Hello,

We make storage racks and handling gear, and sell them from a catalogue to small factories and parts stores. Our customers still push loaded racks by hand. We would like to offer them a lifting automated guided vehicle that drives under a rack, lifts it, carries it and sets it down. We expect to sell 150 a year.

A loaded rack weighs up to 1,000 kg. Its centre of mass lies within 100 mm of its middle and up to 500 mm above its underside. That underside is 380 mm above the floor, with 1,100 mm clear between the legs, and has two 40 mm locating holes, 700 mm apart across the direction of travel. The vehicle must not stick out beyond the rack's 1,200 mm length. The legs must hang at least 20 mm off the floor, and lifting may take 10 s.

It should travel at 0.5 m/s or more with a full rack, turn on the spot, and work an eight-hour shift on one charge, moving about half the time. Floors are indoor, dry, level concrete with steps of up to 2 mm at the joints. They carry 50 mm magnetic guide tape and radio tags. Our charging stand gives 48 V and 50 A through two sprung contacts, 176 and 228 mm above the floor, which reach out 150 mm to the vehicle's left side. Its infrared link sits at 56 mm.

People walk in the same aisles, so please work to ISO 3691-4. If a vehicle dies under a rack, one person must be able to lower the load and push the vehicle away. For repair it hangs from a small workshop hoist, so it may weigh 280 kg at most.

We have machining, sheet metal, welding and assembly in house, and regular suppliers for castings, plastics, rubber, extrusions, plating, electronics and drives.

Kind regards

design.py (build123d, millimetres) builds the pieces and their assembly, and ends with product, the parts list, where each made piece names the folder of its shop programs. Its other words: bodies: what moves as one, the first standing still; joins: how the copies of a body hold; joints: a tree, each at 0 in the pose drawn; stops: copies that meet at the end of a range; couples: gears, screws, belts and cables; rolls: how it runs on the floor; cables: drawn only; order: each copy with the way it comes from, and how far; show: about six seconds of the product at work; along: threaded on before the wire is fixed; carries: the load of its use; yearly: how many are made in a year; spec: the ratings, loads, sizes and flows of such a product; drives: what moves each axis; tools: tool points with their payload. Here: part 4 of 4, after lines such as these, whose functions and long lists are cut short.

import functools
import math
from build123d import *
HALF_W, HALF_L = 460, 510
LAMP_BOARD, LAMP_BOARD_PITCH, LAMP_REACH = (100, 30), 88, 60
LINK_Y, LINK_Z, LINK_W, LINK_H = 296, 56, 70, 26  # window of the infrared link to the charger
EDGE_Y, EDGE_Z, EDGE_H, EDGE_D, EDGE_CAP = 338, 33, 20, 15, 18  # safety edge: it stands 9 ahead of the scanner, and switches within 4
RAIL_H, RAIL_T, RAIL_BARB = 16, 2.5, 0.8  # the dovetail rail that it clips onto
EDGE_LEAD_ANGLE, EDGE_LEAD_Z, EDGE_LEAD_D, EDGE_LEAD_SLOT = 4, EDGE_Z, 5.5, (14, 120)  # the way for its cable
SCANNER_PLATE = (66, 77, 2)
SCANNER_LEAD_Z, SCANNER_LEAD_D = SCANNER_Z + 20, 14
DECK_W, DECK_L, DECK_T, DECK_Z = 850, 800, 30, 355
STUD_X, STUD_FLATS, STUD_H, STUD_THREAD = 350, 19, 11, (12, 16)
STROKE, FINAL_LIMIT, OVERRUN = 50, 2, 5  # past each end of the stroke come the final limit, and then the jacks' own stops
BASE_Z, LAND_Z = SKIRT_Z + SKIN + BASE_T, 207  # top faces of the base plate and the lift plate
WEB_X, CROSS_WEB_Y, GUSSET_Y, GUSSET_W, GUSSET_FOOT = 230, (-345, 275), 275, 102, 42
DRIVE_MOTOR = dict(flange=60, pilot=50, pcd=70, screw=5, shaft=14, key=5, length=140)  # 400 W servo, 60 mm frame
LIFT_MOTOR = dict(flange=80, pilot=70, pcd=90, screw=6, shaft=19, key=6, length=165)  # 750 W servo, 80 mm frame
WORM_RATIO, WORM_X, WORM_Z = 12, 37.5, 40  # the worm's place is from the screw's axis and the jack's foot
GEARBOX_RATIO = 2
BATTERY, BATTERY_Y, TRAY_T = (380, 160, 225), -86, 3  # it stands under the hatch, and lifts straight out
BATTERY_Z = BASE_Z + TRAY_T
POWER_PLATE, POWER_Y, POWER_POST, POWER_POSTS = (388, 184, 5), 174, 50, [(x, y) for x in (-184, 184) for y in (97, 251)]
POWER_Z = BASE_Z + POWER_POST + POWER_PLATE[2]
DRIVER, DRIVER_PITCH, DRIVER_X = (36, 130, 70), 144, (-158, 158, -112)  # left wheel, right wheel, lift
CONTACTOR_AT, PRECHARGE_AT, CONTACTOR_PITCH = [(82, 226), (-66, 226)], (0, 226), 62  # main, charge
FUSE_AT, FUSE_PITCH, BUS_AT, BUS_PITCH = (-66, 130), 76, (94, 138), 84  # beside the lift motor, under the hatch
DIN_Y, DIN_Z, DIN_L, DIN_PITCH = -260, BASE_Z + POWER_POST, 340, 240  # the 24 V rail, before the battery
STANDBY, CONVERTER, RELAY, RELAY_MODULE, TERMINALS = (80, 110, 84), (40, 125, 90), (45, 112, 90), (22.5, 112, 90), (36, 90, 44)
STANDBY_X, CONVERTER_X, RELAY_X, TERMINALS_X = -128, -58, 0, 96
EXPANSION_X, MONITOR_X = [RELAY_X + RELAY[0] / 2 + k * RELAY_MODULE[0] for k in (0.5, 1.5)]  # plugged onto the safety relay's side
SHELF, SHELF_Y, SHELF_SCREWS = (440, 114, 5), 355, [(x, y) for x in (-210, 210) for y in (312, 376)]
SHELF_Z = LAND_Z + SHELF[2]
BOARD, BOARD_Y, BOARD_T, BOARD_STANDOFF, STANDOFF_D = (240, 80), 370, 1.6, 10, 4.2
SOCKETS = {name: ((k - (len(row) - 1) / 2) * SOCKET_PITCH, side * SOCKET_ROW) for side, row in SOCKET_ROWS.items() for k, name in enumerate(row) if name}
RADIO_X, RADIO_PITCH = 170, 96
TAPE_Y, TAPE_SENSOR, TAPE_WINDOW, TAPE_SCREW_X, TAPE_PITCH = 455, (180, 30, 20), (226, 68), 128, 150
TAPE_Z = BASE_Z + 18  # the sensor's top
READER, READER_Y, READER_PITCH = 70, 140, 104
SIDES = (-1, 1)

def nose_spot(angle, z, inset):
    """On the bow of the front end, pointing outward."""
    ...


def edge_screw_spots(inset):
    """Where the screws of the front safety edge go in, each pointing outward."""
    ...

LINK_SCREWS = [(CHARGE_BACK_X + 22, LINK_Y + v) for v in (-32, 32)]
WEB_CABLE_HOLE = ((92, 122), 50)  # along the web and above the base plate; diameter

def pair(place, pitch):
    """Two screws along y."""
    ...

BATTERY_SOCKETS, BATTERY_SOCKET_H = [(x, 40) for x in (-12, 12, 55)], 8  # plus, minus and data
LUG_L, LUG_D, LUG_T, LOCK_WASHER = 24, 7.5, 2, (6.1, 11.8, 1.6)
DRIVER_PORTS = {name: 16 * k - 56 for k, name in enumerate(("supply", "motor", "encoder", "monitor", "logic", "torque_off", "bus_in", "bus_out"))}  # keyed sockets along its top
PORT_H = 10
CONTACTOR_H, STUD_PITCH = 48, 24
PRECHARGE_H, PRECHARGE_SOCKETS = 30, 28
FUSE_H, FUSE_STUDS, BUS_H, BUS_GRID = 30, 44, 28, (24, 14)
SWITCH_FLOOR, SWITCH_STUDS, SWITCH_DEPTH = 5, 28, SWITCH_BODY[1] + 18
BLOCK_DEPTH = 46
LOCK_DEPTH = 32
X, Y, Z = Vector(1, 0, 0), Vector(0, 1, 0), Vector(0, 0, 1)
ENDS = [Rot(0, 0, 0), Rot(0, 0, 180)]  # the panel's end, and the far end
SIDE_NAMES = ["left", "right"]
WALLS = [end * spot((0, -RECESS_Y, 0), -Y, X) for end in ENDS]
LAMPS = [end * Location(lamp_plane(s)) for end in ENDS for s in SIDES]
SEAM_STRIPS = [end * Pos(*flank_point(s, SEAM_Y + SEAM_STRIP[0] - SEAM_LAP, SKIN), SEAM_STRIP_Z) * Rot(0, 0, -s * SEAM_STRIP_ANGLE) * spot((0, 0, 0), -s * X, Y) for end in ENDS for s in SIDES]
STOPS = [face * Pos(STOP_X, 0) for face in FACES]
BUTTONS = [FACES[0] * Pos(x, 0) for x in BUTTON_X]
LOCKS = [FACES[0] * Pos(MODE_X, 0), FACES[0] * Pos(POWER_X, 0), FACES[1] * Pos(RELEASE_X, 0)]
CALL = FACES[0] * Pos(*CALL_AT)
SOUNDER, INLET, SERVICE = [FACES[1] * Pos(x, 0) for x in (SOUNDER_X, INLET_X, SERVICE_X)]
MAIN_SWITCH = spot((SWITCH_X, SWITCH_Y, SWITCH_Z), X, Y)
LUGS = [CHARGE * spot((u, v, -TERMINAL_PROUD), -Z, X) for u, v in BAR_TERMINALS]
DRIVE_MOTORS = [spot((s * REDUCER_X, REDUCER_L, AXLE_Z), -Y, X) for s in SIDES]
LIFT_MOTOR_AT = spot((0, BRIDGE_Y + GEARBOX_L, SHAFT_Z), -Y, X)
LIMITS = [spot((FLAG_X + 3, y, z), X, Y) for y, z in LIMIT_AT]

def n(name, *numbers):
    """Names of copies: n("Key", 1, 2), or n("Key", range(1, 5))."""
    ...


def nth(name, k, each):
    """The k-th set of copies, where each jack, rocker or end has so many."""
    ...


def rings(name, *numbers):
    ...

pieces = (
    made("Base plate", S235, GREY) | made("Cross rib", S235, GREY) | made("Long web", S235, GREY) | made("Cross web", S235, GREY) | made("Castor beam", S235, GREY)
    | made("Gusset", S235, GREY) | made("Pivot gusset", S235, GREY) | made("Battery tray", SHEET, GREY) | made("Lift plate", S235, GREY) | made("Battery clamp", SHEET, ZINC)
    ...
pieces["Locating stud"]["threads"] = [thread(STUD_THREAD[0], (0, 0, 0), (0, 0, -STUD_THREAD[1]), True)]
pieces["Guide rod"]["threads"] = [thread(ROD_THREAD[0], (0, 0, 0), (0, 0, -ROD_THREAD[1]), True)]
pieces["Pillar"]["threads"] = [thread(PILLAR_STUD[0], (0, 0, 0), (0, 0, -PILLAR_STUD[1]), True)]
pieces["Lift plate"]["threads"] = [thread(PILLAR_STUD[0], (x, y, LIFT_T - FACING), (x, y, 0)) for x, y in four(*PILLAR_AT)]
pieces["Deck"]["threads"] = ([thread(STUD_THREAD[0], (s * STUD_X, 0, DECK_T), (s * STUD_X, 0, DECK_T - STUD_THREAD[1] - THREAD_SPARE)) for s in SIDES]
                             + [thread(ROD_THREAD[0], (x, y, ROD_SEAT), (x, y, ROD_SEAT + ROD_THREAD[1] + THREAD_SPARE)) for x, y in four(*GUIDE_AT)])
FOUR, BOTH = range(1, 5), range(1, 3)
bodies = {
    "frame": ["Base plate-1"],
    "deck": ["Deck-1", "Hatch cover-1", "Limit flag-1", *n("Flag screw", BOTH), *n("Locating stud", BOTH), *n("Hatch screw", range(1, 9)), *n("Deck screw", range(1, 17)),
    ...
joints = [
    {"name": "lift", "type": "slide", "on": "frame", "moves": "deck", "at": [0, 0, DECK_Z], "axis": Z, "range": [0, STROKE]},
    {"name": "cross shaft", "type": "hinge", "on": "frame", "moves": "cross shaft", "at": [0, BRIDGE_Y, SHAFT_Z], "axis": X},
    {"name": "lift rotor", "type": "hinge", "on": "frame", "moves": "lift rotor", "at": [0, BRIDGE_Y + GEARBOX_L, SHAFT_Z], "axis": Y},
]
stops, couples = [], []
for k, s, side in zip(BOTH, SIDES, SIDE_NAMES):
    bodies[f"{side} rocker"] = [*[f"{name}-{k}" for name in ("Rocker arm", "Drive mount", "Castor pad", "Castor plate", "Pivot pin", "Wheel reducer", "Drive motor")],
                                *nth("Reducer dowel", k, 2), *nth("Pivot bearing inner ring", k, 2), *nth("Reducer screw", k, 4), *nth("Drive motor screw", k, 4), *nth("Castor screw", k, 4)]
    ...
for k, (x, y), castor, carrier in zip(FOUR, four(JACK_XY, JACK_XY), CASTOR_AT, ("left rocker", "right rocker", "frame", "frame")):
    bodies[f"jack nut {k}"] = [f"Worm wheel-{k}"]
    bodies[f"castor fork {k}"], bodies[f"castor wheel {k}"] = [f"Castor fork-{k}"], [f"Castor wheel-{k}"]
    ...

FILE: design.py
# The motor drives, through the shafts, all four worms and nuts. A joint follows only one other, so the train is listed from the deck back to the
# motor, and the meshes of worms 2 and 4 and of the right bevel box, which are built like the others, are left off the list
couples += [
    {"follows": "left shaft", "drive": "jack nut 1", "ratio": -WORM_RATIO, "between": ["Worm-1", "Worm wheel-1"], "unit": True},
    {"follows": "right shaft", "drive": "jack nut 3", "ratio": WORM_RATIO, "between": ["Worm-3", "Worm wheel-3"], "unit": True},
    {"follows": "cross shaft", "drive": "left shaft", "ratio": -1, "between": ["Bevel box input-1", "Bevel box output-1"], "unit": True},
    {"follows": "lift rotor", "drive": "cross shaft", "ratio": GEARBOX_RATIO, "between": ["Lift gearbox input-1", "Lift gearbox output-1"], "unit": True},
    *[{"follows": f"{side} hand shaft", "drive": f"{side} shaft", "ratio": -s, "between": [f"Bevel box hand shaft-{k}", f"Bevel box output-{k}"], "unit": True} for k, s, side in zip(BOTH, SIDES, SIDE_NAMES)],
]

SHAFT_NAMES = [f"{name}-{k}" for k in BOTH for name in ("Link shaft", "Short link shaft")] + n("Cross shaft", BOTH)
GUSSETS = n("Gusset", FOUR) + n("Pivot gusset", BOTH)
RAIL_MODULES = ["Standby battery-1", "Converter-1", "Safety relay-1", "Terminals-1", "Safety expansion-1", "Speed monitor-1"]
joins = [
    *[[plate, "Base plate-1", "weld"] for plate in ["Cross rib-1"] + n("Long web", BOTH) + n("Cross web", BOTH) + GUSSETS + ["Battery tray-1"]],  # MIG fillets, as are all the welds
    *[[plate, "Lift plate-1", "weld"] for plate in n("Long web", BOTH) + n("Cross web", BOTH) + GUSSETS],
    *[[plate, f"Long web-{k}", "weld"] for k in BOTH for plate in (*n("Cross web", BOTH), *nth("Gusset", k, 2), f"Pivot gusset-{k}", f"Castor pad-{k + 2}", "Castor beam-1")],
    *[[pad, "Castor beam-1", "weld"] for pad in n("Castor pad", 3, 4)],
    *[[f"{name}-{k}", f"Rocker arm-{k}", "weld"] for name in ("Castor pad", "Drive mount") for k in BOTH],
    *[[bracket, "Top ring-1", "weld"] for bracket in n("Lamp bracket", FOUR)],
    *[[f"Charge terminal-{k}", f"Charge bar-{k}", "solder"] for k in BOTH],  # silver, by torch
    *[[f"Pivot pin-{k}", f"Rocker arm-{k}", "press"] for k in BOTH],
    *[[f"Pivot bearing inner ring-{k}", f"Pivot pin-{(k + 1) // 2}", "press"] for k in FOUR],
    *[[f"Pivot bearing outer ring-{k}", f"Pivot seat-{k}", "press"] for k in FOUR],
    *[[dowel, "Base plate-1", "press"] for dowel in n("Seat dowel", FOUR)],
    *[[f"Reducer dowel-{k}", f"Drive mount-{(k + 1) // 2}", "press"] for k in FOUR],
    *[[shell, shaft, "clamp"] for k, shaft in enumerate(SHAFT_NAMES, 1) for shell in n("Coupling cap", 4 * k - 2, 4 * k - 1)],  # the split hubs
    *[[f"Tread-{k}", f"Wheel hub-{k}", "overmould"] for k in BOTH],
    *[[f"Cross pin-{k}", f"Jack head-{k}", "press"] for k in FOUR],
    *[[part, f"Guide sleeve-{k}", "press"] for k in FOUR for part in (f"Guide bush-{k}", f"Guide bush-{k + 4}", f"Wiper-{k}")],
    *[[standoff, "Control shelf-1", "press"] for standoff in nth("Standoff", 1, 6)],  # self-clinching
    *[[standoff, f"Lamp bracket-{k}", "press"] for k in FOUR for standoff in nth("Standoff", k + 3, 2)],
    *[[nut, "Top cover-1", "press"] for nut in nth("Lid nut", 1, 6)],
    *[[module, "Top-hat rail-1", "snap"] for module in RAIL_MODULES],
    ["Hole plug-1", "Right side-1", "snap"],
    *[[f"{part}-{k}", f"{on}-{k}", "snap"] for part, on in (("Safety edge", "Edge rail"), ("Duct lid", "Wiring duct")) for k in BOTH],
    *[[part, f"End shell-{k}", "glue"] for k in BOTH for part in (f"Backing frame-{k}", *nth("Window lip", k, 2), *nth("Seam strip", k, 2))],  # gap-filling, elastic acrylic adhesive
    *[[f"Light window-{k}", f"Window lip-{k}", "glue"] for k in FOUR],  # clear acrylic cement
    *[[pad, "Battery clamp-1", "glue"] for pad in n("Battery pad", BOTH)],
]


def put(names, way=Z, travel=40, **more):
    return {"put": names if isinstance(names, list) else [names], "from": way, "travel": travel, **more}


def slid(names, *moves):
    """Put in by several straight moves, listed from its place outward."""
    return {"put": names if isinstance(names, list) else [names], "path": list(moves)}


def group(name, first, *steps):
    return {"group": name, "steps": [{"put": first if isinstance(first, list) else [first]}, *steps]}


def pivot_steps(k):
    steps = [put(f"Pivot pin-{k}", X, 60)]
    for m, way in ((2 * k - 1, -X), (2 * k, X)):
        steps += [group(f"seat {m}", f"Pivot seat-{m}", put(rings("Pivot bearing", m), -way)), put(f"@seat {m}", way, 110)]
    return steps


def rocker_steps(k, s):
    """It slides in from the side, its seats' grooves along the dowels, and comes out again the same way."""
    return [
        group(f"wheel {k}", f"Wheel hub-{k}", put(f"Tread-{k}", s * X, 60)),
        group(f"rocker {k}", f"Rocker arm-{k}", put(f"Castor pad-{k}", -Z), put(f"Drive mount-{k}", Y, 110), *pivot_steps(k), put(nth("Reducer dowel", k, 2)),
              put([f"Wheel reducer{part}-{k}" for part in ("", " output", " input")], -Z, 120), put(nth("Reducer screw", k, 4), -Z, 120),
              put([f"Drive motor-{k}", f"Drive motor rotor-{k}"], Y), put(nth("Drive motor screw", k, 4), Y, 150), put(f"@wheel {k}", s * X, 70), put(nth("Wheel screw", k, 6), s * X, 50)),
        slid(f"@rocker {k}", Z, s * 260 * X),
    ]


def jack_steps(k):
    return [group(f"jack {k}", [f"{part}-{k}" for part in ("Jack housing", "Worm", "Worm wheel", "Lift screw")], put(f"Jack head-{k}"), put(f"Cross pin-{k}", X, 50)), put(f"@jack {k}", Z, 180)]


def shaft_steps(k, side):
    """The k-th of the six shafts, with a coupling clamped on each end, comes in from the side under its two units' shaft ends; their caps follow from above."""
    def caps(*numbers):
        return [put(n("Coupling cap", *numbers)), put([screw for m in numbers for screw in nth("Coupling screw", m, 2)])]

    return [group(f"shaft {k}", SHAFT_NAMES[k - 1], put(nth("Key", k, 2), Z, 10), put(nth("Coupling", k, 2), -Z), *caps(4 * k - 2, 4 * k - 1)),
            slid(f"@shaft {k}", -10 * Z, 45 * side, 100 * Z), *caps(4 * k - 3, 4 * k)]


def control_steps(out, legend, head, nut, block=None):
    return ([put(legend, out, 10)] if legend else []) + [put(head, out, 60), put(nut, -out, 60)] + ([put(block, -out)] if block else [])


def key_steps(out, m, *keys):
    return control_steps(out, [f"Key switch legend-{m}", f"Legend card-{m + 3}"], [f"Key switch-{m}", *keys], f"Switch nut-{m}")


def end_steps(k, s):
    out, plate = s * Y, ("Control plate-1", "Rear plate-1")[k - 1]
    controls = control_steps(out, f"Stop disc-{k}", [f"Stop collar-{k}", f"Stop mushroom-{k}"], f"Ring nut-{4 * k - 3}", f"Stop contacts-{k}")
    if k == 1:
        for m, colour in enumerate(("Reset", "Halt", "Start"), 1):
            controls += control_steps(out, [f"Button legend-{m}", f"Legend card-{m}"], [f"Button head-{m}", f"{colour} cap-1"], f"Ring nut-{m + 1}", f"Button contacts-{m}")
        controls += key_steps(out, 1) + key_steps(out, 2, *n("Switch key", BOTH), "Key ring-1") + control_steps(out, None, "Call button-1", "Switch nut-4")
    else:
        controls += key_steps(out, 3)
        for m, part in enumerate(("Sounder-1", "Charging socket-1", "Service socket-1"), 6):
            controls += control_steps(out, None, part, f"Ring nut-{m}")
    return [
        group(f"panel {k}", plate, *controls),
        group(f"end {k}", f"End shell-{k}", put(f"Backing frame-{k}", -out, 130),
              *[step for m in (2 * k - 1, 2 * k) for way in [LAMPS[m - 1].z_axis.direction]
                for step in (put(f"Window lip-{m}", -way, 150), put(f"Light window-{m}", way, 60), put(f"Seam strip-{m}", SEAM_STRIPS[m - 1].z_axis.direction))],
              put(f"Scanner plate-{k}", out), put(f"Scanner-{k}", out, 60), put(nth("Scanner screw", k, 4), -out), put(f"@panel {k}", out, 90), put(nth("Plate screw", k, 10), out)),
        put(f"@end {k}", out, 200), put(f"Edge rail-{k}", out, 200),
        *[put(screw, (ENDS[k - 1] * place).z_axis.direction, 20) for screw, place in zip(nth("Edge rail screw", k, 5), edge_screw_spots(0))], put(f"Safety edge-{k}", out, 200),
    ]


# Screws from M5 up, the guide rods and the studs go in with thread locker.
# Jacks and gearboxes are bolted down one by one. Each head is set to height by its worm, with the key upward, before the shafts go in.
# The battery goes in last, through the hatch, as it does in service.
order = [
    {"put": ["Base plate-1"]}, put("Cross rib-1"), *[put(n(name, BOTH), Z, 180) for name in ("Long web", "Cross web")], put(GUSSETS, Z, 180),
    put(n("Castor pad", 3, 4), Y, 130), put(["Castor beam-1", "Battery tray-1"], Z, 180), put("Lift plate-1"),
    *[put(f"Grommet-{k}", -s * X) for k, s in zip(BOTH, SIDES)],
    *[put(nth("Edge trim", k, 2), s * Y) for k, s in zip(BOTH, SIDES)],
    *[put(part, -s * X, 60) for k, s in zip(BOTH, SIDES) for part in (f"Wiring duct-{k}", nth("Duct screw", k, 2), f"Duct lid-{k}")],
    *[slid(f"Buffer-{k + m}", way * 10, s * 130 * X) for k, s in zip(BOTH, SIDES) for m, way in ((0, Z), (2, -Z))],
    put(n("Seat dowel", FOUR), -Z), *rocker_steps(1, -1), *rocker_steps(2, 1), put(n("Seat screw", range(1, 9)), -Z),
    *[put([f"Castor {part}-{k}" for part in ("plate", "fork", "wheel")], -Z, 120) for k in FOUR], put(n("Castor screw", range(1, 17)), -Z, 120),
    *[step for k in BOTH for step in (group(f"tape {k}", f"Tape sensor bracket-{k}", put(f"Tape sensor-{k}", -Z), put(n("Tape sensor screw", k, k + 2))), put(f"@tape {k}"))],
    put(n("Tape sensor screw", range(5, 9))), put("Tag reader-1", Z, 200), put(n("Device screw", 19, 20), Z, 180), put(n("Post", range(1, 7)), Z, 180),
    group("power plate", "Power plate-1", put(n("Servo driver", 1, 2, 3) + n("Contactor", BOTH) + ["Precharge relay-1", "Main fuse-1", "Distribution block-1"]), put(n("Device screw", range(1, 17)), Z, 90)),
    put("@power plate", Z, 140), put(n("Power plate screw", FOUR), Z, 140),
    put("Top-hat rail-1", Z, 140), put(n("Rail screw", BOTH), Z, 140), *[put(module, Z, 140) for module in RAIL_MODULES],

    *[step for k in FOUR for step in (group(f"guide {k}", f"Guide sleeve-{k}", put(f"Guide bush-{k}", Z, 70), put(f"Guide bush-{k + 4}"), put(f"Wiper-{k}")), put(f"@guide {k}", Z, 130))],
    put(n("Sleeve screw", range(1, 17)), Z, 120),
    group("lift drive", [f"Lift gearbox{part}-1" for part in ("", " output", " input")], put(["Lift motor-1", "Lift motor rotor-1"], Y), put(n("Lift motor screw", FOUR), Y, 180)),
    put("@lift drive", Z, 100), *[put([f"Bevel box{part}-{k}" for part in ("", " input", " output", " hand shaft")], Z, 100) for k in BOTH], put(n("Gearbox screw", range(1, 13)), Z, 100),
    *[step for k in FOUR for step in jack_steps(k)], put(n("Jack foot screw", range(1, 17)), Z, 90),
    *[step for k, side in enumerate((X, X, -X, -X, -Y, -Y), 1) for step in shaft_steps(k, side)],
    put(["Limit bracket-1", *n("Wheel guard", BOTH), *n("Lifting eye", FOUR)], Z, 120), put(n("Limit bracket screw", BOTH) + n("Guard screw", FOUR), Z, 120),
    put(n("Limit switch", 1, 2, 3), X, 70), put(n("Limit switch nut", 4, 5, 6), X, 70), *[slid(f"Limit switch nut-{k}", -25 * X, 90 * Z) for k in (1, 2, 3)],
    group("control shelf", "Control shelf-1", put(nth("Standoff", 1, 6), -Z), put(["Controller board-1", "Wireless client-1"]), put(nth("Board screw", 1, 6) + n("Device screw", 17, 18))),
    put("@control shelf", Z, 120), put(n("Shelf screw", FOUR), Z, 120),
    *[group(f"charge bar {k}", f"Charge bar-{k}", put(f"Charge terminal-{k}", X)) for k in BOTH],
    group("charge plate", "Charge insulator-1", put("@charge bar 1", -X), put("@charge bar 2", -X), put(n("Charge bar screw", FOUR), -X), put("Charge bracket-1", X), put(n("Insulator screw", FOUR), X),
          *[put(n(part, BOTH), X) for part in ("Charge lug", "Lug washer", "Lug screw")]),
    put("@charge plate", Z, 300), slid("Infrared link-1", 100 * Y, 300 * Z), put(n("Charge bracket screw", BOTH) + n("Infrared link screw", BOTH), Z, 60),
    put("Switch bracket-1", X, 90), put(n("Switch bracket screw", BOTH), Z, 160), put(["Main switch-1", "Main switch knob-1"], X, 80), put(n("Main switch screw", FOUR), X),
    put(n("Pillar", FOUR), Z, 120),
    group("top ring", "Top ring-1", put(n("Lamp bracket", FOUR), -Z),
          *[step for k, lamp in enumerate(LAMPS, 1) for out in [lamp.z_axis.direction] for step in (put(nth("Standoff", k + 3, 2), -out, 15), put(f"Lamp board-{k}", out), put(nth("Board screw", k + 3, 2), out))]),
    put("@top ring", Z, 140), put(n("Pillar screw", FOUR)), put(n("Charge bracket top screw", BOTH), -Z, 20),
    put("Left side-1", -X, 80), put("Right side-1", X, 80), put("Hole plug-1", X), put(n("Side screw", range(1, 11))), put(n("Side screw", range(11, 19)), -Z),
    *end_steps(1, -1), *end_steps(2, 1), group("top cover", "Top cover-1", put(nth("Lid nut", 1, 6), -Z)), put("@top cover"), put(n("Top cover screw", range(1, 13))),
    group("deck", "Deck-1", put([*n("Guide rod", FOUR), "Limit flag-1"], -Z), put(n("Flag screw", BOTH), -Z), put(n("Locating stud", BOTH))),
    put("@deck", Z, 160), put(n("Deck screw", range(1, 17))),
    put("Battery-1", Z, 340), group("battery clamp", "Battery clamp-1", put(n("Battery pad", BOTH), -Z)), put("@battery clamp", Z, 180), put(n("Battery clamp screw", FOUR), Z, 180),
    group("service lid", "Service lid-1", put(n("Lid knob screw", BOTH), -Z), put(n("Lid knob", BOTH))), put("@service lid", Z, 60), put(nth("Lid screw", 1, 6), Z, 60), put("Hatch cover-1"), put(n("Hatch screw", range(1, 9))),
]

# ================================================================ cables
def terminal(place, *at, way=Z):
    """A terminal at a point of a placed part: where it is, and the way that its cable leaves."""
    return (place * Pos(*at)).position, (place * Pos(*at) * Pos(way)).position - (place * Pos(*at)).position


def cable(d, finish, start, to, legs, slack=None):
    """Legs such as "z190 x-205 y z" run square to the frame from terminal to terminal; a bare letter runs to the far terminal's coordinate."""
    corners, goal = [start[0]], dict(zip("xyz", to[0]))
    for leg in legs.split():
        here = dict(zip("xyz", corners[-1])) | {leg[0]: float(leg[1:]) if leg[1:] else goal[leg[0]]}
        corners.append(Vector(*here.values()))
    ways, bend = [(b - a).normalized() for a, b in zip(corners, corners[1:])], 3.2 * d
    points = [(corners[0], ways[0])]
    for corner, before, after in zip(corners[1:], ways, ways[1:]):
        points += [(corner - before * bend, before), (corner + after * bend, after)]
    through = [["frame", point, way] for point, way in points + [(corners[-1], ways[-1])]]
    return {"d": d, "finish": finish, "through": through + ([slack] if slack else [])}


def servo_plugs(place, motor):
    """The power and the encoder plug of a servo motor, on their faces toward the shaft."""
    return [terminal(place, u, motor["flange"] / 2 + 9, back + 11 - motor["length"]) for u, back in ((-10, 60), (10, 30))]


def wheel_leads(k, s):
    """Through the hole in the long web, and from there in a free bow to the motor on its rocker."""
    (y, z), _ = WEB_CABLE_HOLE
    plugs = servo_plugs(DRIVE_MOTORS[k], DRIVE_MOTOR)
    return [dict(to=(Vector(s * (WEB_X + 10), y + 7 * s * way, BASE_Z + z), -s * X), slack=[f"{SIDE_NAMES[k]} rocker", point, -out]) for (point, out), way in zip(plugs, (1, -1))]


HERE, PLATE_TOP, DIN_RAIL = Location(), Pos(0, 0, POWER_Z), Pos(0, DIN_Y, DIN_Z)
BATTERY_PLUS, BATTERY_MINUS, BATTERY_DATA = [terminal(Pos(0, BATTERY_Y, BATTERY_Z), x, y, BATTERY[2] + BATTERY_SOCKET_H) for x, y in BATTERY_SOCKETS]
FUSE_IN, FUSE_OUT = [terminal(PLATE_TOP, x, y, FUSE_H) for x, y in pair(FUSE_AT, FUSE_STUDS)]
MAIN_RELAY, CHARGE_RELAY = [[terminal(PLATE_TOP * Pos(*at), u, v, CONTACTOR_H) for u, v in ((STUD_PITCH / 2, 0), (-STUD_PITCH / 2, 0), (0, 16))] for at in CONTACTOR_AT]
PRECHARGE_POWER, PRECHARGE_COIL = [terminal(PLATE_TOP, x, y, PRECHARGE_H) for x, y in pair(PRECHARGE_AT, PRECHARGE_SOCKETS)]
LIVE, SWITCHED, RETURN = [[terminal(PLATE_TOP * Pos(*BUS_AT), i * BUS_GRID[0], k * BUS_GRID[1], BUS_H) for k in range(-2, 3)] for i in (-1, 0, 1)]
LEFT_DRIVER, RIGHT_DRIVER, LIFT_DRIVER = [{name: terminal(PLATE_TOP, x, POWER_Y + y, DRIVER[2] + PORT_H) for name, y in DRIVER_PORTS.items()} for x in DRIVER_X]
CONVERTER_IN, CONVERTER_ON, CONVERTER_OUT = [terminal(DIN_RAIL, CONVERTER_X + u, v, CONVERTER[2] - 2.5) for u, v in ((0, 52), (-10, -52), (10, -52))]
RELAY_FRONT, RELAY_REAR = [[terminal(DIN_RAIL, RELAY_X + u, s * v, RELAY[2] - 2.5) for v in (52, 42) for u in (-15, -5, 5, 15)] for s in SIDES]
EXPANSION_FRONT, EXPANSION_REAR, MONITOR_REAR = [[terminal(DIN_RAIL, x + u, s * 52, RELAY_MODULE[2] - 2.5) for u in (-5, 5)] for x, s in ((EXPANSION_X, -1), (EXPANSION_X, 1), (MONITOR_X, 1))]
STANDBY_LEAD = terminal(DIN_RAIL, STANDBY_X, -45, STANDBY[2] - 2.5)
SWITCH_IN, SWITCH_OUT = [terminal(MAIN_SWITCH, 0, s * SWITCH_STUDS / 2, -SWITCH_DEPTH, way=-Z) for s in SIDES]
RAIL_FRONT, RAIL_REAR = [[terminal(DIN_RAIL, TERMINALS_X + u, s * 37, TERMINALS[2] - 2.5) for u in (-13.5, -4.5, 4.5, 13.5)] for s in SIDES]
SOCKET = {name: terminal(Pos(0, BOARD_Y, LAND_Z + BOARD_STANDOFF), u, v, BOARD_T) for name, (u, v) in SOCKETS.items()}
LIFT_POWER, LIFT_ENCODER = servo_plugs(LIFT_MOTOR_AT, LIFT_MOTOR)
LEFT_LEADS, RIGHT_LEADS = wheel_leads(0, -1), wheel_leads(1, 1)
CHARGE_MINUS, CHARGE_PLUS = [terminal(lug, LUG_L, 0, LUG_D / 2, way=X) for lug in LUGS]
FRONT_STOP, REAR_STOP, RESET, HALT, START = [terminal(place, 6, 0, -BLOCK_DEPTH, way=-Z) for place in STOPS + BUTTONS]
MODE, OVERRIDE, RELEASE_KEY, RELEASE_FEED = [terminal(lock, u, 0, -LOCK_DEPTH, way=-Z) for lock in LOCKS[::2] for u in (5, -5)]
POWER_KEY, CALL_KEY, INLET_LEAD, SERVICE_LEAD = [terminal(place, 0, 0, -LOCK_DEPTH, way=-Z) for place in (LOCKS[1], CALL, INLET, SERVICE)]
HORN = terminal(SOUNDER, 0, 0, -BLOCK_DEPTH, way=-Z)
SCANNER_LEADS, SCANNER_STOPS = [[terminal(wall, u, SCANNER_LEAD_Z, SCANNER_PLATE[2], way=-Z) for wall in WALLS] for u in (-3, 3)]
EDGE_LEADS = [terminal(place, *nose_spot(EDGE_LEAD_ANGLE, EDGE_LEAD_Z, -RAIL_T).position, way=Y) for place in ENDS]
TAPE_LEADS = [terminal(place, 80, TAPE_SENSOR[1] / 2 - TAPE_Y, TAPE_Z - 8, way=Y) for place in ENDS]
LAMP_LEADS = [terminal(lamp, 0, 3 - LAMP_BOARD[1] / 2, LAMP_REACH + BOARD_STANDOFF + BOARD_T + 2, way=-Y) for lamp in LAMPS]
LIMIT_LEADS = [terminal(limit, 0, 0, 50) for limit in LIMITS]
READER_LEAD = terminal(HERE, 24, READER_Y + READER / 2, BASE_Z + 12, way=Y)
LINK_LEAD = terminal(HERE, LINK_SCREWS[0][0] + 15, LINK_Y, BASE_Z + 25, way=X)
RADIO_LEAD = terminal(HERE, RADIO_X - 18, SHELF_Y, SHELF_Z + 26)
PLUS, MINUS, POWER, SIGNAL, SAFETY, FEEDBACK = "red rubber", "black rubber", "orange rubber", "grey rubber", "yellow rubber", "green rubber"

# Supply rails
#   48 V, 80 A: battery -> its breaker -> main fuse -> main switch in the right side -> distribution block. With that switch off, nothing behind it has the battery.
#     The charge bars reach the block through the charge contactor (50 A), and are dead while that is open.
#     The charging socket reaches it through a 25 A fuse alone, so that a hand charger wakes a flat battery, or feeds the 24 V rail while the main switch is off.
#   48 V switched, 60 A: block -> main contactor -> block -> a 25 A fuse each -> three servo drivers (motor currents: wheels 10 A, 30 A peak; lift 19 A, 40 A peak).
#     The precharge relay lies across the contactor, and fills the drivers' capacitors at 2.5 A before that closes.
#   24 V, 10 A: block's branch fuse -> converter, turned on by the power key -> terminals -> safety relay, controller board (1 A), standby battery's charger (0.1 A),
#     and each driver with its brake (1.1 A for the three brakes).
#   24 V standby, 1.1 A for 20 minutes: standby battery -> terminals -> brake release key -> terminals -> each driver's forced brake release, by a core of its 24 V lead.
#   5 V, 0.5 A: made on the controller board, for its processor and CAN transceiver.
# Who drives what
#   Each motor and its brake: its own driver, by the orange cable; its encoder: the same driver, by the green cable. The wheels' drivers loop their encoders through to the speed monitor.
#   Drivers: CAN from the controller, chained left - lift - right, where the terminator is switched in. Each has its own yellow lead for torque off.
#   Safety relay, 13 of 20 inputs: two channels for each stop button and safety edge; final limit, reset, mode key, brake release key, and the contactor's mirror contact.
#     Its 4 outputs: torque off A and B of the three drivers, main contactor, precharge relay. A stop opens them all, and the brakes fall in.
#   Its expansion, 7 of 8 inputs: two inner zones of each scanner; ENABLE, NARROW and REVERSE from the controller's high-side outputs.
#     3 of 4 outputs: the two field-select lines of both scanners, and SAFE to the controller.
#   Fields: the controller asks for one by NARROW and REVERSE; the safety relay selects it, and stops the vehicle if the speed monitor finds a wheel too fast for it, or the travel reversed.
#     Wide: 600 mm ahead, 0.6 m/s, for a stop of 260 mm with the rated load. Narrow, between a rack's legs: 200 mm ahead, 0.3 m/s, for a stop of 85 mm.
#   Mode key: its second pole has the safety relay pass over a pressed edge, a blocked field or the final limit while reset is held, and no wheel passes 0.08 m/s (a stop of 8 mm).
#   Brake release key: one pole lifts the three brakes on the standby battery, also with the main switch off; the other has the safety relay keep the torque off.
#     The vehicle can then be pushed, and the lift, which locks itself, be wound up or down by a 13 mm socket through the plugged hole in the right side.
#   Scanners' slow and stop zones, the lift's low and high limits, halt, start, mode, call and the infrared link: inputs of the controller.
#   Tape sensors, tag reader, battery, wireless client and service socket: its CAN bus. Lamps, sounder and the charge contactor's coil: its low-side outputs.
# Cables end in keyed plugs or bolted lugs. Outside the ducts they are tied to the frame every 150 mm and before each plug; plugs and ties are not drawn
cables = [
    # 48 V: 16 mm2 cores, and twisted pairs of 2.5 mm2 to the drivers and the charging socket
    cable(7.5, PLUS, BATTERY_PLUS, FUSE_IN, "z300 y x z"),
    cable(7.5, PLUS, FUSE_OUT, SWITCH_IN, "z165 y z45 x360 z x"),
    cable(7.5, PLUS, SWITCH_OUT, LIVE[3], "x335 z70 x130 z145 y215 x20 y x z"),
    cable(7.5, PLUS, LIVE[4], MAIN_RELAY[1], "z165 y z"),
    cable(7.5, PLUS, MAIN_RELAY[0], SWITCHED[4], "z165 y z"),
    cable(7.5, PLUS, CHARGE_RELAY[0], LIVE[2], "z175 x y z"),
    cable(7.5, MINUS, BATTERY_MINUS, RETURN[0], "z300 y x z"),
    cable(7.5, PLUS, CHARGE_PLUS, CHARGE_RELAY[1], "y z170 y165 z220 x y z"),
    cable(7.5, MINUS, CHARGE_MINUS, RETURN[4], "y235 x-350 z45 y300 x-75 z155 y250 x y z"),
    cable(7, POWER, SWITCHED[2], LIFT_DRIVER["supply"], "z195 y185 x-30 y x z"),
    cable(7, POWER, SWITCHED[3], LEFT_DRIVER["supply"], "z160 x-50 z215 y70 x y z"),
    cable(7, POWER, SWITCHED[1], RIGHT_DRIVER["supply"], "z250 y170 z205 y x z"),
    cable(7, POWER, INLET_LEAD, LIVE[1], "y420 x z255 y z"),
    cable(5, POWER, LIVE[0], CONVERTER_IN, "z215 y0 x200 y-175 x y z"),
    cable(4, POWER, SWITCHED[0], PRECHARGE_POWER, "z135 y80 x y z"),
    # motors with their brakes, and encoders
    cable(7, POWER, LEFT_DRIVER["motor"], legs="z225 y x-110 z x", **LEFT_LEADS[0]),
    cable(7, POWER, RIGHT_DRIVER["motor"], legs="z205 x110 y180 x190 y z x", **RIGHT_LEADS[0]),
    cable(7, POWER, LIFT_DRIVER["motor"], LIFT_POWER, "z y190 x y"),
    cable(5, FEEDBACK, LEFT_DRIVER["encoder"], legs="z195 x-195 z y x", **LEFT_LEADS[1]),
    cable(5, FEEDBACK, RIGHT_DRIVER["encoder"], legs="z215 y z x", **RIGHT_LEADS[1]),
    cable(5, FEEDBACK, LIFT_DRIVER["encoder"], LIFT_ENCODER, "z215 x-45 z x y"),
    cable(5, FEEDBACK, LEFT_DRIVER["monitor"], MONITOR_REAR[0], "z190 x-195 z100 y-175 x z205 y z"),
    cable(5, FEEDBACK, RIGHT_DRIVER["monitor"], MONITOR_REAR[1], "z190 x195 z100 y-175 x z205 y z"),
    # 24 V
    cable(5, POWER, CONVERTER_OUT, RAIL_FRONT[3], "z205 y-345 x y z"),
    cable(4, POWER, RAIL_FRONT[0], RELAY_FRONT[7], "z195 y-270 x y z"),
    cable(4, POWER, RAIL_REAR[3], SOCKET["supply"], "z170 x220 y260 x z235 y z"),
    cable(4, POWER, RAIL_REAR[0], LEFT_DRIVER["logic"], "z185 y-195 x-210 y x z"),
    cable(4, POWER, RAIL_REAR[1], LIFT_DRIVER["logic"], "z190 x-210 y x z"),
    cable(4, POWER, RAIL_REAR[2], RIGHT_DRIVER["logic"], "z185 x200 y x z"),
    cable(4, SIGNAL, POWER_KEY, CONVERTER_ON, "y-360 z170 x z200 y z"),
    cable(4, POWER, STANDBY_LEAD, RAIL_FRONT[1], "z185 y-335 x y z"),
    cable(4, POWER, RELEASE_FEED, RAIL_FRONT[2], "y420 z115 y245 x220 z145 y-330 x y z"),
    # stop circuit
    cable(4.5, SAFETY, FRONT_STOP, RELAY_FRONT[4], "y-390 x-175 y x z"),
    cable(4.5, SAFETY, REAR_STOP, RELAY_REAR[7], "y415 z245 x235 z215 y x z"),
    cable(4, SAFETY, RESET, RELAY_FRONT[0], "y-340 x-55 z235 x z195 y z"),
    cable(4, SAFETY, EDGE_LEADS[0], RELAY_FRONT[3], "y-465 z200 y x z"),
    cable(4, SAFETY, EDGE_LEADS[1], RELAY_REAR[4], "y455 z115 y375 z160 x-205 y150 z190 y x z"),
    cable(4, SAFETY, SCANNER_STOPS[0], EXPANSION_FRONT[0], "y-355 x75 y z190 x z"),
    cable(4, SAFETY, SCANNER_STOPS[1], EXPANSION_REAR[0], "y285 x200 y-170 z75 x z195 y z"),
    cable(4, SAFETY, LIMIT_LEADS[2], RELAY_FRONT[6], "x385 z220 y-245 x y z"),
    cable(4, SAFETY, OVERRIDE, RELAY_FRONT[2], "y-350 x-55 y x z"),
    cable(4, SAFETY, RELEASE_KEY, RELAY_REAR[6], "y430 z180 x225 z220 y x z"),
    cable(4, SAFETY, RELAY_REAR[2], MAIN_RELAY[2], "z220 x200 y x z"),
    cable(4, SAFETY, RELAY_REAR[0], PRECHARGE_COIL, "z190 y-180 x-200 y95 x y z"),
    cable(4, SAFETY, RELAY_REAR[1], LEFT_DRIVER["torque_off"], "z215 x-190 z185 x-220 y x z"),
    cable(4, SAFETY, RELAY_REAR[5], LIFT_DRIVER["torque_off"], "z220 x-200 y155 x z190 y z"),
    cable(4, SAFETY, RELAY_REAR[3], RIGHT_DRIVER["torque_off"], "z190 y-180 x200 y x z"),
    cable(4, SAFETY, SOCKET["relay"], EXPANSION_REAR[1], "z245 y375 x220 z215 y x z"),
    # CAN bus
    cable(5, SIGNAL, LEFT_DRIVER["bus_in"], SOCKET["drives"], "z235 y345 x y z"),
    cable(5, SIGNAL, LEFT_DRIVER["bus_out"], LIFT_DRIVER["bus_in"], "z200 y265 x y z"),
    cable(5, SIGNAL, LIFT_DRIVER["bus_out"], RIGHT_DRIVER["bus_in"], "z190 y265 x y z"),
    cable(4, SIGNAL, BATTERY_DATA, SOCKET["battery"], "z290 x85 y x z"),
    cable(4, SIGNAL, TAPE_LEADS[0], SOCKET["front tape"], "y-355 x210 z150 y290 z245 y365 x y z"),
    cable(4, SIGNAL, TAPE_LEADS[1], SOCKET["rear tape"], "y405 x y435 z245 y z"),
    cable(4, SIGNAL, READER_LEAD, SOCKET["tag reader"], "y265 x205 z165 x165 z235 x135 y375 x y z"),
    cable(4, SIGNAL, RADIO_LEAD, SOCKET["radio"], "z265 x y z"),
    cable(4, SIGNAL, SERVICE_LEAD, SOCKET["service"], "y430 z235 x y z"),
    # inputs
    cable(4, SIGNAL, SCANNER_LEADS[0], SOCKET["front scanner"], "y-355 x-200 y285 x-45 z260 y x z"),
    cable(4, SIGNAL, SCANNER_LEADS[1], SOCKET["rear scanner"], "y460 x30 z240 x y z"),
    cable(4, SIGNAL, HALT, SOCKET["halt"], "y-355 z150 x-205 y105 x z235 y z"),
    cable(4, SIGNAL, START, SOCKET["start"], "y-355 z145 x-210 y290 z240 x y z"),
    cable(4, SIGNAL, MODE, SOCKET["mode"], "y-355 z130 x-205 y290 x z235 y z"),
    cable(4, SIGNAL, CALL_KEY, SOCKET["call"], "y-335 z190 x205 y215 x135 z240 y365 x y z"),
    cable(4, SIGNAL, LIMIT_LEADS[0], SOCKET["low limit"], "x380 y245 x245 y z265 x z"),
    cable(4, SIGNAL, LIMIT_LEADS[1], SOCKET["high limit"], "x380 z228 y160 x250 z265 x z239 y z"),  # over the wheel guard, tied to the low limit's lead
    cable(4, SIGNAL, LINK_LEAD, SOCKET["infrared"], "x-375 z235 y375 x y z"),
    # outputs
    cable(4, SIGNAL, LAMP_LEADS[0], SOCKET["front left lamp"], "z200 x-210 z150 y245 x z235 y z"),
    cable(4, SIGNAL, LAMP_LEADS[1], SOCKET["front right lamp"], "z200 x205 z150 y100 x z235 y z"),
    cable(4, SIGNAL, LAMP_LEADS[3], SOCKET["rear left lamp"], "z200 y375 z235 y x z"),
    cable(4, SIGNAL, LAMP_LEADS[2], SOCKET["rear right lamp"], "z200 y375 z235 y x z"),
    cable(4, SIGNAL, HORN, SOCKET["sounder"], "y415 z240 y375 x y z"),
    cable(4, SIGNAL, CHARGE_RELAY[2], SOCKET["charge coil"], "z155 x z200 y440 z240 y z"),
]

product = {
    "name": "Lifting automated guided vehicle, 1,000 kg",
    "yearly": 150,
    "pieces": pieces,
    "bodies": bodies,
    "joins": joins,
    "joints": joints,
    "stops": stops,
    "couples": couples,
    "drives": [
        # 1.27 N m x 40 x 0.9; 344 degrees a second are 0.6 m/s
        *[{"joint": f"{side} wheel", "by": [f"Drive motor-{k}", f"Drive motor rotor-{k}"], "rated": 45, "peak": 130, "speed": 344, "brake": True} for k, side in zip(BOTH, SIDE_NAMES)],
        # 2.39 N m x 24 on a lead of 4 mm, at 21% for gears and thread; 2,880 rpm are 8 mm/s. The driver gives it 40 A at most: 5 N m, and 10 N m in a coupling
        {"joint": "lift", "by": ["Lift motor-1", "Lift motor rotor-1"], "rated": 18900, "peak": 39800, "speed": 8, "brake": True},
    ],
    "tools": [{"on": "Deck-1", "at": [0, 0, DECK_Z], "payload_kg": 1000}],
    "carries": [{"on": ["Deck-1"], "newtons": 9810}],
    "rolls": {"along": -Y, "wheels": [[f"{side} wheel", f"Tread-{k}"] for k, side in zip(BOTH, SIDE_NAMES)] + [[f"castor wheel {k}", f"Castor wheel-{k}"] for k in FOUR]},
    "cables": cables,
    "order": order,
    "show": [{"move": {"roll": 300}, "seconds": 1.3}, {"move": {"lift": STROKE}, "seconds": 2}, {"light": True, "seconds": 0.3}, {"move": {"roll": 650}, "seconds": 1.4}, {"move": {"lift": 0}, "seconds": 2}],
    "spec": {"grams": 250000, "size": [2 * (HALF_W + EDGE_D), 2 * (HALF_L + EDGE_D), DECK_Z + STUD_H], "volts": 48, "run_hours": 8},
}
